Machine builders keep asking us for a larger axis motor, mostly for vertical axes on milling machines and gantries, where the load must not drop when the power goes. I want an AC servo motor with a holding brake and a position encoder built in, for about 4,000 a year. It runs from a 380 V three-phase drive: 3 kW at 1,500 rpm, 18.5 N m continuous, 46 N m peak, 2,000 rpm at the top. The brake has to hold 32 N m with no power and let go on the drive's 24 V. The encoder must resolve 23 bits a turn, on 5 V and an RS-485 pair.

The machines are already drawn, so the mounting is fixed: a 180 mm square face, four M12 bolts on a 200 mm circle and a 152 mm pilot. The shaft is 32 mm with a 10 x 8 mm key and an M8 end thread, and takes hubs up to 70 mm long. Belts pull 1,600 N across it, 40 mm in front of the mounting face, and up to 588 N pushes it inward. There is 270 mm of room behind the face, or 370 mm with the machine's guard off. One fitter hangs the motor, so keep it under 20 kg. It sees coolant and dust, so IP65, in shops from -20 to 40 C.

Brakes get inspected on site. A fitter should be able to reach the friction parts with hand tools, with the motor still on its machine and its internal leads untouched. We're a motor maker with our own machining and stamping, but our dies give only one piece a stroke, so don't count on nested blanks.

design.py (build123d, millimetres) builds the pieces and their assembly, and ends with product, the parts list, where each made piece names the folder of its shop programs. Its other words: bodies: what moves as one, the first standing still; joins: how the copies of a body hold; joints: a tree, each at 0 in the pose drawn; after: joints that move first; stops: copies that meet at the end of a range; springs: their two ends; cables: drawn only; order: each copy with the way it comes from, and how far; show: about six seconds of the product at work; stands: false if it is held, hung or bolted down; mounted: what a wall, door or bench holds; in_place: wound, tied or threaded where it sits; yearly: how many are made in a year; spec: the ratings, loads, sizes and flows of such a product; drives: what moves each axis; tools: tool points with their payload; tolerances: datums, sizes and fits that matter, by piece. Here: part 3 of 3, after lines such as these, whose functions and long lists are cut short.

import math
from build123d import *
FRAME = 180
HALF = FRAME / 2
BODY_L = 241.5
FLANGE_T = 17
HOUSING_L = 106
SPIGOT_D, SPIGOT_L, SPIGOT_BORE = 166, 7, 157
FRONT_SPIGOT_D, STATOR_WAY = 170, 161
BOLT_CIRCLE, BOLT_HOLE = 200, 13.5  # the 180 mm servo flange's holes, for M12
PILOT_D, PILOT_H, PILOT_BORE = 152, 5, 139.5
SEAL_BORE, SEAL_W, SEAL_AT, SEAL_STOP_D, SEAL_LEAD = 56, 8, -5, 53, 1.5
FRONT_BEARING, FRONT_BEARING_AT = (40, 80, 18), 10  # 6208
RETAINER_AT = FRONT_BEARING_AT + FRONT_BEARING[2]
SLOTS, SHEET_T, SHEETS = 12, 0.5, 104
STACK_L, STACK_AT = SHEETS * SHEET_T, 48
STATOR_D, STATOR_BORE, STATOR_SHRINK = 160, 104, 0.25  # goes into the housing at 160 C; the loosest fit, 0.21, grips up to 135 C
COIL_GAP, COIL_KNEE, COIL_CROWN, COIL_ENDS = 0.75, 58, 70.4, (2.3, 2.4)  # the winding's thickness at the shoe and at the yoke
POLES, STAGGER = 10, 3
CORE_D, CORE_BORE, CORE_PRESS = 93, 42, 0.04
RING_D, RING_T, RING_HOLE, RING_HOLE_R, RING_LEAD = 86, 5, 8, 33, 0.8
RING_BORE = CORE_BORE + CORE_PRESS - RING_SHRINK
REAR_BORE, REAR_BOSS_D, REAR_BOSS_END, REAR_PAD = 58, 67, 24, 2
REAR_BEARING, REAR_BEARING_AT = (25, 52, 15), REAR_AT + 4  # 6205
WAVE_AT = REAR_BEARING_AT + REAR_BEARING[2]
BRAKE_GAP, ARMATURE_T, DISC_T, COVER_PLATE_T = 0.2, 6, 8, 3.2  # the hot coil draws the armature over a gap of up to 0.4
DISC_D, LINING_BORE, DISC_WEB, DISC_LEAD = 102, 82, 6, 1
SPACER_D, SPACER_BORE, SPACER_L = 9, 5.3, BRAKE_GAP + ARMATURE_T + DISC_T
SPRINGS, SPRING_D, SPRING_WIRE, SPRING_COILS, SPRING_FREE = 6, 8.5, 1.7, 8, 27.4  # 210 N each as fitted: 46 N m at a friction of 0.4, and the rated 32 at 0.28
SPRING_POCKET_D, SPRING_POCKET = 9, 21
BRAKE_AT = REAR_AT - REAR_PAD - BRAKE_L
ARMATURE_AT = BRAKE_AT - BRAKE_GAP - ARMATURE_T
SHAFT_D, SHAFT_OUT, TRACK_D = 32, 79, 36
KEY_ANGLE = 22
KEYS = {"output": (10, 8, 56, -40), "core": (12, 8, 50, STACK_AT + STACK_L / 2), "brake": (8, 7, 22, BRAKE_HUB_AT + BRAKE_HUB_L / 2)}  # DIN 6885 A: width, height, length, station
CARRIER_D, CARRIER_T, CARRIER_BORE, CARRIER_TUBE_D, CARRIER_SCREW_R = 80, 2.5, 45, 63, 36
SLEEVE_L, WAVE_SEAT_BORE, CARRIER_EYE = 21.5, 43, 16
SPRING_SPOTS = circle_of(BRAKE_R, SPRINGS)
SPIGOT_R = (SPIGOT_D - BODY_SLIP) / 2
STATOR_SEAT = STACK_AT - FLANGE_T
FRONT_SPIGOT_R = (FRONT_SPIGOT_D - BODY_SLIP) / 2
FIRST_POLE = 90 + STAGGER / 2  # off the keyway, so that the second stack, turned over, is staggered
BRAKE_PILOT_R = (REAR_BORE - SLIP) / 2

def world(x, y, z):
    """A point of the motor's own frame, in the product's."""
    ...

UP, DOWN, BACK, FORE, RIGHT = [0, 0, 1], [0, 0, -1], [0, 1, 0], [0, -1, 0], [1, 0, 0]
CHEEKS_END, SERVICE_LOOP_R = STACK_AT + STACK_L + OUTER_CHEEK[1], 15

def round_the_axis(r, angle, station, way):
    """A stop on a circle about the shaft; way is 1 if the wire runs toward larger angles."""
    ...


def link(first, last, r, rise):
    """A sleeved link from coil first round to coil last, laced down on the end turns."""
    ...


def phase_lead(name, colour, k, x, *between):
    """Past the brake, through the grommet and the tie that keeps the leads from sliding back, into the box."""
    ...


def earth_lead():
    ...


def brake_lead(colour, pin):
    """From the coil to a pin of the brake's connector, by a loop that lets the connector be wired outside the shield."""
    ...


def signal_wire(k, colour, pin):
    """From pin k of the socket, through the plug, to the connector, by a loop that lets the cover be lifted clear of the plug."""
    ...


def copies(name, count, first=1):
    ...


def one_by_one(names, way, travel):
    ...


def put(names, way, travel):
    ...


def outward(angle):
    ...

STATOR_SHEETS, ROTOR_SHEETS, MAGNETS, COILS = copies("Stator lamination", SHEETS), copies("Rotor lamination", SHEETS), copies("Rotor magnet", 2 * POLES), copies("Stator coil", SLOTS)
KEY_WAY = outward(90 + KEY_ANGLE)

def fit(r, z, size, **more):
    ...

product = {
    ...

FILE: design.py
    "joins": [
        *[[a, b, "weld"] for a, b in zip(STATOR_SHEETS, STATOR_SHEETS[1:])],  # six laser seams along the stack
        *[[sheet, "Housing-1", "press"] for sheet in STATOR_SHEETS],  # the stack is shrunk in
        *[[sheet, "Shaft-1", "press"] for sheet in ROTOR_SHEETS],  # tight at every limit, so that reversals find no play; the key clocks them, and the shrunk rings shut the stack in
        *[[COILS[k], f"Tooth insulator-{k + end + 1}", "glue"] for k in range(SLOTS) for end in (0, SLOTS)],  # varnish binds the whole wound stator
        *[[COILS[k], f"Slot liner-{k + 1}", "glue"] for k in range(SLOTS)],
        *[[f"Slot wedge-{k + 1}", f"Slot liner-{k + 1}", "glue"] for k in range(SLOTS)],
        *[[magnet, ROTOR_SHEETS[SHEETS // 4 + k // POLES * SHEETS // 2], "glue"] for k, magnet in enumerate(MAGNETS)],  # each is bonded to all the sheets under it
        ["Rotor band-1", "Rotor magnet-1", "tie"],  # wound over all twenty and cured
        *[[name, "Shaft-1", "press"] for name in ("Balance ring-1", "Balance ring-2", "Front bearing inner ring-1", "Rear bearing inner ring-1", "Output key-1", "Core key-1", "Brake key-1", "Magnet holder-1")],
        ["Encoder magnet-1", "Magnet holder-1", "glue"],
        ["Shaft seal-1", "Front shield-1", "press"],
        *[[dowel, "Brake housing-1", "press"] for dowel in copies("Dowel pin", 2)],
        ["Coil cup-1", "Brake body-1", "glue"],
        ["Brake coil-1", "Coil cup-1", "glue"],
        ["Encoder socket-1", "Encoder board-1", "solder"],
        ["Encoder plug-1", "Encoder socket-1", "press"],
        ["Connector cap-1", "Power connector-1", "press"],
        ["Rating label-1", "Housing-1", "glue"],
        ["Warning label-1", "Encoder cover-1", "glue"],
    ],
    "joints": [
        {"name": "shaft", "type": "hinge", "on": "frame", "moves": "rotor", "at": [0, FRONT_BEARING_AT + FRONT_BEARING[2] / 2, HALF], "axis": BACK, "after": {"brake release": BRAKE_GAP}},
        {"name": "brake release", "type": "slide", "on": "frame", "moves": "armature", "at": [0, ARMATURE_AT, HALF], "axis": BACK, "range": [0, BRAKE_GAP]},  # the hot coil draws with 1900 N against 1260 N of springs
    ],
    "stops": [{"joint": "brake release", "at": 0, "between": ["Brake armature-1", "Friction disc-1"]}, {"joint": "brake release", "at": BRAKE_GAP, "between": ["Brake armature-1", "Brake body-1"]}],
    "springs": [{"copy": f"Brake spring-{k + 1}", "from": ["frame", world(*p, BRAKE_AT + SPRING_POCKET)], "to": ["armature", world(*p, BRAKE_AT - BRAKE_GAP)]} for k, p in enumerate(SPRING_SPOTS)],
    "drives": [{"joint": "shaft", "by": ["Stator coil-1", "Rotor magnet-1"], "rated": 18.5, "peak": 46, "speed": 12000, "brake": True}],
    "tools": [{"on": "Shaft-1", "at": [0, KEYS["output"][3], HALF], "payload_kg": 163}],
    # Motor: 3 x 380 V from the external drive, which has the fuses and the overload trip, by M40 pins 1 to 3 and three 1.5 mm2 leads; pin 4 is earth, to a bare seat with a screw of its own.
    # The earth pin also bonds the receptacle's shell, and the box through its bare countersinks; the box's bare foot is screwed down on the housing's bare seat.
    # With the magnets at 100 C it gives 19 N m at 7 A, 46 N m at 19 A, and 170 V at 1000 rpm. Coils 1, 2, 5, 6, 9 and 10, counted from 0, run the other way round from the rest.
    # Brake: 24 V 1.6 A from the drive's brake relay and its suppressor, by pins 1 and 2 of the M12 connector. The machine's stop circuit cuts drive and relay, and the springs close the brake.
    # Encoder: 5 V 0.1 A from the drive and one RS-485 pair back to it, by the M23 connector and the keyed plug on the board.
    # Commutation: at the final test a direct current from U to V and W turns the released rotor onto a pole, and the encoder stores that angle as its zero.
    "cables": [
        phase_lead("U", "red", 2, 0, round_the_axis(70, 74, CHEEKS_END + 11, 1)),
        phase_lead("V", "yellow", 4, 3, round_the_axis(70, 106, CHEEKS_END + 11, -1)),
        phase_lead("W", "blue", 1, -3, round_the_axis(73, 45, CHEEKS_END + 12, 1), round_the_axis(73, 70, CHEEKS_END + 14, 1)),
        *[link(k, k + 1, COIL_KNEE, 6) for k in range(0, SLOTS, 2)],  # the two coils of a pair
        link(0, -5, 60, 7), link(3, 8, 62, 9), link(5, 10, 64, 11),  # each pair to the pair opposite
        link(6, 9, 67, 8), link(9, 11, 67, 8),  # star point
        earth_lead(),
        brake_lead("red", 0), brake_lead("black", 1),
        signal_wire(0, "red", 11), signal_wire(1, "black", 12), signal_wire(2, "blue", 0), signal_wire(3, "white", 1),
    ],
    "order": [
        {"group": "stator", "steps": [
            {"put": [STATOR_SHEETS[0]]},
            *one_by_one(STATOR_SHEETS[1:], BACK, 5),
            put(copies("Slot liner", SLOTS), BACK, 65),
            put(copies("Tooth insulator", SLOTS), FORE, 10),
            put(copies("Tooth insulator", SLOTS, SLOTS + 1), BACK, 10),
            {"put": COILS, "in_place": "wound"},
            put(copies("Slot wedge", SLOTS), BACK, 75)]},
        {"group": "housing", "steps": [{"put": ["Housing-1"]}, put("@stator", FORE, 105), put("Front O-ring-1", FORE, 10), put("Body O-ring-1", BACK, 10)]},
        {"group": "rotor", "steps": [
            {"put": ["Shaft-1"]},
            put("Balance ring-1", BACK, 170),
            put("Core key-1", KEY_WAY, 15),
            *one_by_one(ROTOR_SHEETS, BACK, 165),  # they go on as two stacks
            put("Balance ring-2", BACK, 110),
            *[put(magnet, outward(KEY_ANGLE + FIRST_POLE - k // POLES * STAGGER + k * 360 / POLES), 10) for k, magnet in enumerate(MAGNETS)],
            {"put": ["Rotor band-1"], "in_place": "wound"},
            put("Brake key-1", KEY_WAY, 15),
            put("Brake hub-1", BACK, 85),
            put("Hub circlip-1", BACK, 65),
            put(["Rear bearing outer ring-1", "Rear bearing inner ring-1"], BACK, 25),
            put("Rear circlip-1", BACK, 10),
            put("Magnet holder-1", BACK, 20),
            put("Encoder magnet-1", BACK, 10)]},
        {"group": "brake housing", "steps": [{"put": ["Brake housing-1"]}, put("Dowel pin-1", FORE, 15), put("Dowel pin-2", BACK, 15), put("Lead grommet-1", UP, 15)]},
        {"group": "cover", "steps": [
            {"put": ["Encoder cover-1"]},
            put("Feedback connector gasket-1", UP, 10),
            put("Feedback connector-1", UP, 20),
            put(copies("Feedback connector screw, thread lock", 4), UP, 30)]},
        {"group": "board", "steps": [{"put": ["Encoder board-1"]}, put("Encoder socket-1", BACK, 10)]},
        {"group": "rear end", "steps": [
            {"put": ["Rear shield-1"]},
            put("Body O-ring-2", FORE, 10),
            put("Encoder carrier-1", BACK, 35),
            put(copies("Carrier screw, thread lock", 3), BACK, 25),
            put("Wave washer-1", FORE, 35),
            put("Brake body-1", FORE, 15),
            put("Coil cup-1", FORE, 25),
            put("Brake coil-1", FORE, 25),
            put(copies("Brake spring", SPRINGS), FORE, 25),
            put("Brake armature-1", FORE, 10),
            put(copies("Brake spacer", 3), FORE, 15),
            put("Friction disc-1", FORE, 15),  # centred on a mandrel until the springs clamp it
            put("Brake cover plate-1", FORE, 10),
            put(copies("Brake screw, thread lock", 3), FORE, 60),
            put("Brake connector gasket-1", BACK, 20),
            put("Brake connector-1", BACK, 30),
            put(copies("Brake connector screw, thread lock", 4), BACK, 25),
            put("@board", BACK, 10),
            put(copies("Screen spacer", 3), BACK, 10),
            put("Encoder screen-1", BACK, 10),
            put(copies("Board screw, thread lock", 3), BACK, 20),
            put("Encoder plug-1", BACK, 10),
            put("Cover O-ring-1", BACK, 25),
            put("@cover", BACK, 30),
            put(copies("Cover screw, thread lock", 4), BACK, 45)]},
        {"group": "box", "steps": [
            {"put": ["Connector box-1"]},
            put("Power connector gasket-1", DOWN, 40),
            put("Power connector-1", DOWN, 65),
            put(copies("Power connector screw, thread lock", 4), UP, 35)]},
        {"put": ["Front shield-1"]},
        put(["Front bearing outer ring-1", "Front bearing inner ring-1"], BACK, 25),
        put("Bearing retainer-1", BACK, 10),
        put(copies("Retainer screw, thread lock", 4), BACK, 20),
        put("@rotor", BACK, 120),  # drawn in by its end thread
        put("Front circlip-1", FORE, 95),
        put("Shaft seal-1", FORE, 90),  # over a sleeve that covers keyway and shoulder
        put("@housing", BACK, 210),
        put(copies("Front screw, thread lock", 4), FORE, 35),
        put("@brake housing", BACK, 100),
        put("@rear end", BACK, 90),  # the bearing enters its sleeve first, then the shaft is turned until the teeth meet; it comes off the same way, with no lead undone
        put(copies("Rear washer", 4), BACK, 20),
        put(copies("Rear screw, thread lock", 4), BACK, 100),
        {"put": ["Cable tie-1"], "in_place": "tied"},
        put("Earth lug-1", UP, 10),
        put("Earth washer-1", UP, 10),
        put("Earth screw-1", UP, 15),
        put("Box gasket-1", UP, 10),
        put("@box", UP, 30),  # the crimped pins are snapped in while it lies beside its seat
        put(copies("Box screw, thread lock", 4), UP, 70),
        put("Connector cap-1", UP, 25),
        put("Output key-1", KEY_WAY, 15),
        put("Rating label-1", RIGHT, 10),
        put("Warning label-1", BACK, 10),
    ],
    "show": [
        {"move": {"brake release": BRAKE_GAP}, "seconds": 0.3},
        {"move": {"shaft": 720}, "seconds": 2.6},
        {"move": {"shaft": 450}, "seconds": 1.2},
        {"move": {"shaft": 540}, "seconds": 0.6},
        {"move": {"shaft": 360}, "seconds": 1},
        {"move": {"brake release": 0}, "seconds": 0.3},
    ],
    "tolerances": {
        "Front shield": {"datums": [[HALF - 2, 0, FLANGE_T], [FRONT_SPIGOT_D / 2, 0, FLANGE_T - 4]],
                         "features": [fit(FRONT_SPIGOT_D / 2, FLANGE_T - 4, "JS7"), fit(FRONT_BEARING[1] / 2, RETAINER_AT - 8, "H7", position=0.025, ra=0.8),
                                      fit(PILOT_D / 2, -PILOT_H / 2, "h7", position=0.04), fit(SEAL_BORE / 2, SEAL_AT + SEAL_W / 2, "H8")]},
        "Housing": {"datums": [[HALF - 2, 0, 0], [FRONT_SPIGOT_R, 0, -1.3]],
                    "features": [fit(FRONT_SPIGOT_R, -1.3, "js7"), fit(STATOR_D / 2, STATOR_SEAT + STACK_L / 2, "H7", position=0.025), fit(SPIGOT_R, HOUSING_L + 1.3, "js7", position=0.04)]},
        "Brake housing": {"datums": [[HALF - 2, 0, 0], [SPIGOT_D / 2, 0, 4]], "features": [fit(SPIGOT_D / 2, 4, "JS8")]},
        "Rear shield": {"datums": [[HALF - 2, 0, 0], [SPIGOT_R, 0, -1.3]], "features": [fit(SPIGOT_R, -1.3, "js7"), fit(REAR_BORE / 2, REAR_BOSS_END / 2, "H7", position=0.025)]},
        "Encoder carrier": {"datums": [[CARRIER_D / 2 - 2, 0, 0], [BRAKE_PILOT_R, 0, -SLEEVE_L / 2]],
                            "features": [fit(BRAKE_PILOT_R, -SLEEVE_L / 2, "js7"), fit(REAR_BEARING[1] / 2, -SLEEVE_L / 2, "H7", position=0.02, ra=0.8)]},
        "Shaft": {"features": [fit(SHAFT_D / 2, 5 - SHAFT_OUT, "h6", position=0.02), fit(FRONT_BEARING[0] / 2, RETAINER_AT - 8, [0, 0.016]), fit(REAR_BEARING[0] / 2, WAVE_AT - 8, [0, 0.013])]},  # the bearing seats run over size
        "Brake spacer": {"datums": [[SPACER_D / 2 - 1, 0, 0]], "features": [{"at": [SPACER_D / 2 - 1, 0, SPACER_L], "place": 0.025}]},  # these three set the brake's gap
        "Brake armature": {"datums": [[DISC_D / 2, 0, 0]], "features": [{"at": [DISC_D / 2, 0, ARMATURE_T], "place": 0.01}]},
        "Friction disc": {"datums": [[DISC_D / 2 - 5, 0, 0]], "features": [{"at": [DISC_D / 2 - 5, 0, DISC_T], "place": 0.03}]},
        "Balance ring": {"features": [fit(RING_BORE / 2, RING_T / 2, "H7")]},
        "Stator lamination": {"features": [fit((STATOR_D + STATOR_SHRINK) / 2, SHEET_T / 2, [0, 0.12])]},
        "Rotor lamination": {"features": [fit(-CORE_BORE / 2, SHEET_T / 2, [-0.075, 0])]},  # the punch is made to size and wears smaller
    },
    "stands": False,
    "mounted": ["Front shield-1"],
    "spec": {
        "grams": 16200, "size": [FRAME, BODY_L + SHAFT_OUT, None], "volts": 380, "watts": 3000, "ip": 65, "rpm": 2000, "celsius": [-20, 40],
        "mates": [["Front shield-1", f"PCD {BOLT_CIRCLE}"], ["Shaft-1", "M8"]],
        "loads": [{"on": "Shaft-1", "newtons": 1600, "way": DOWN, "at": [0, KEYS["output"][3], HALF]}, {"on": "Shaft-1", "newtons": 588, "way": BACK, "at": [0, -SHAFT_OUT, HALF]}, {"joint": "shaft", "newton_metres": 46}],
    },
}
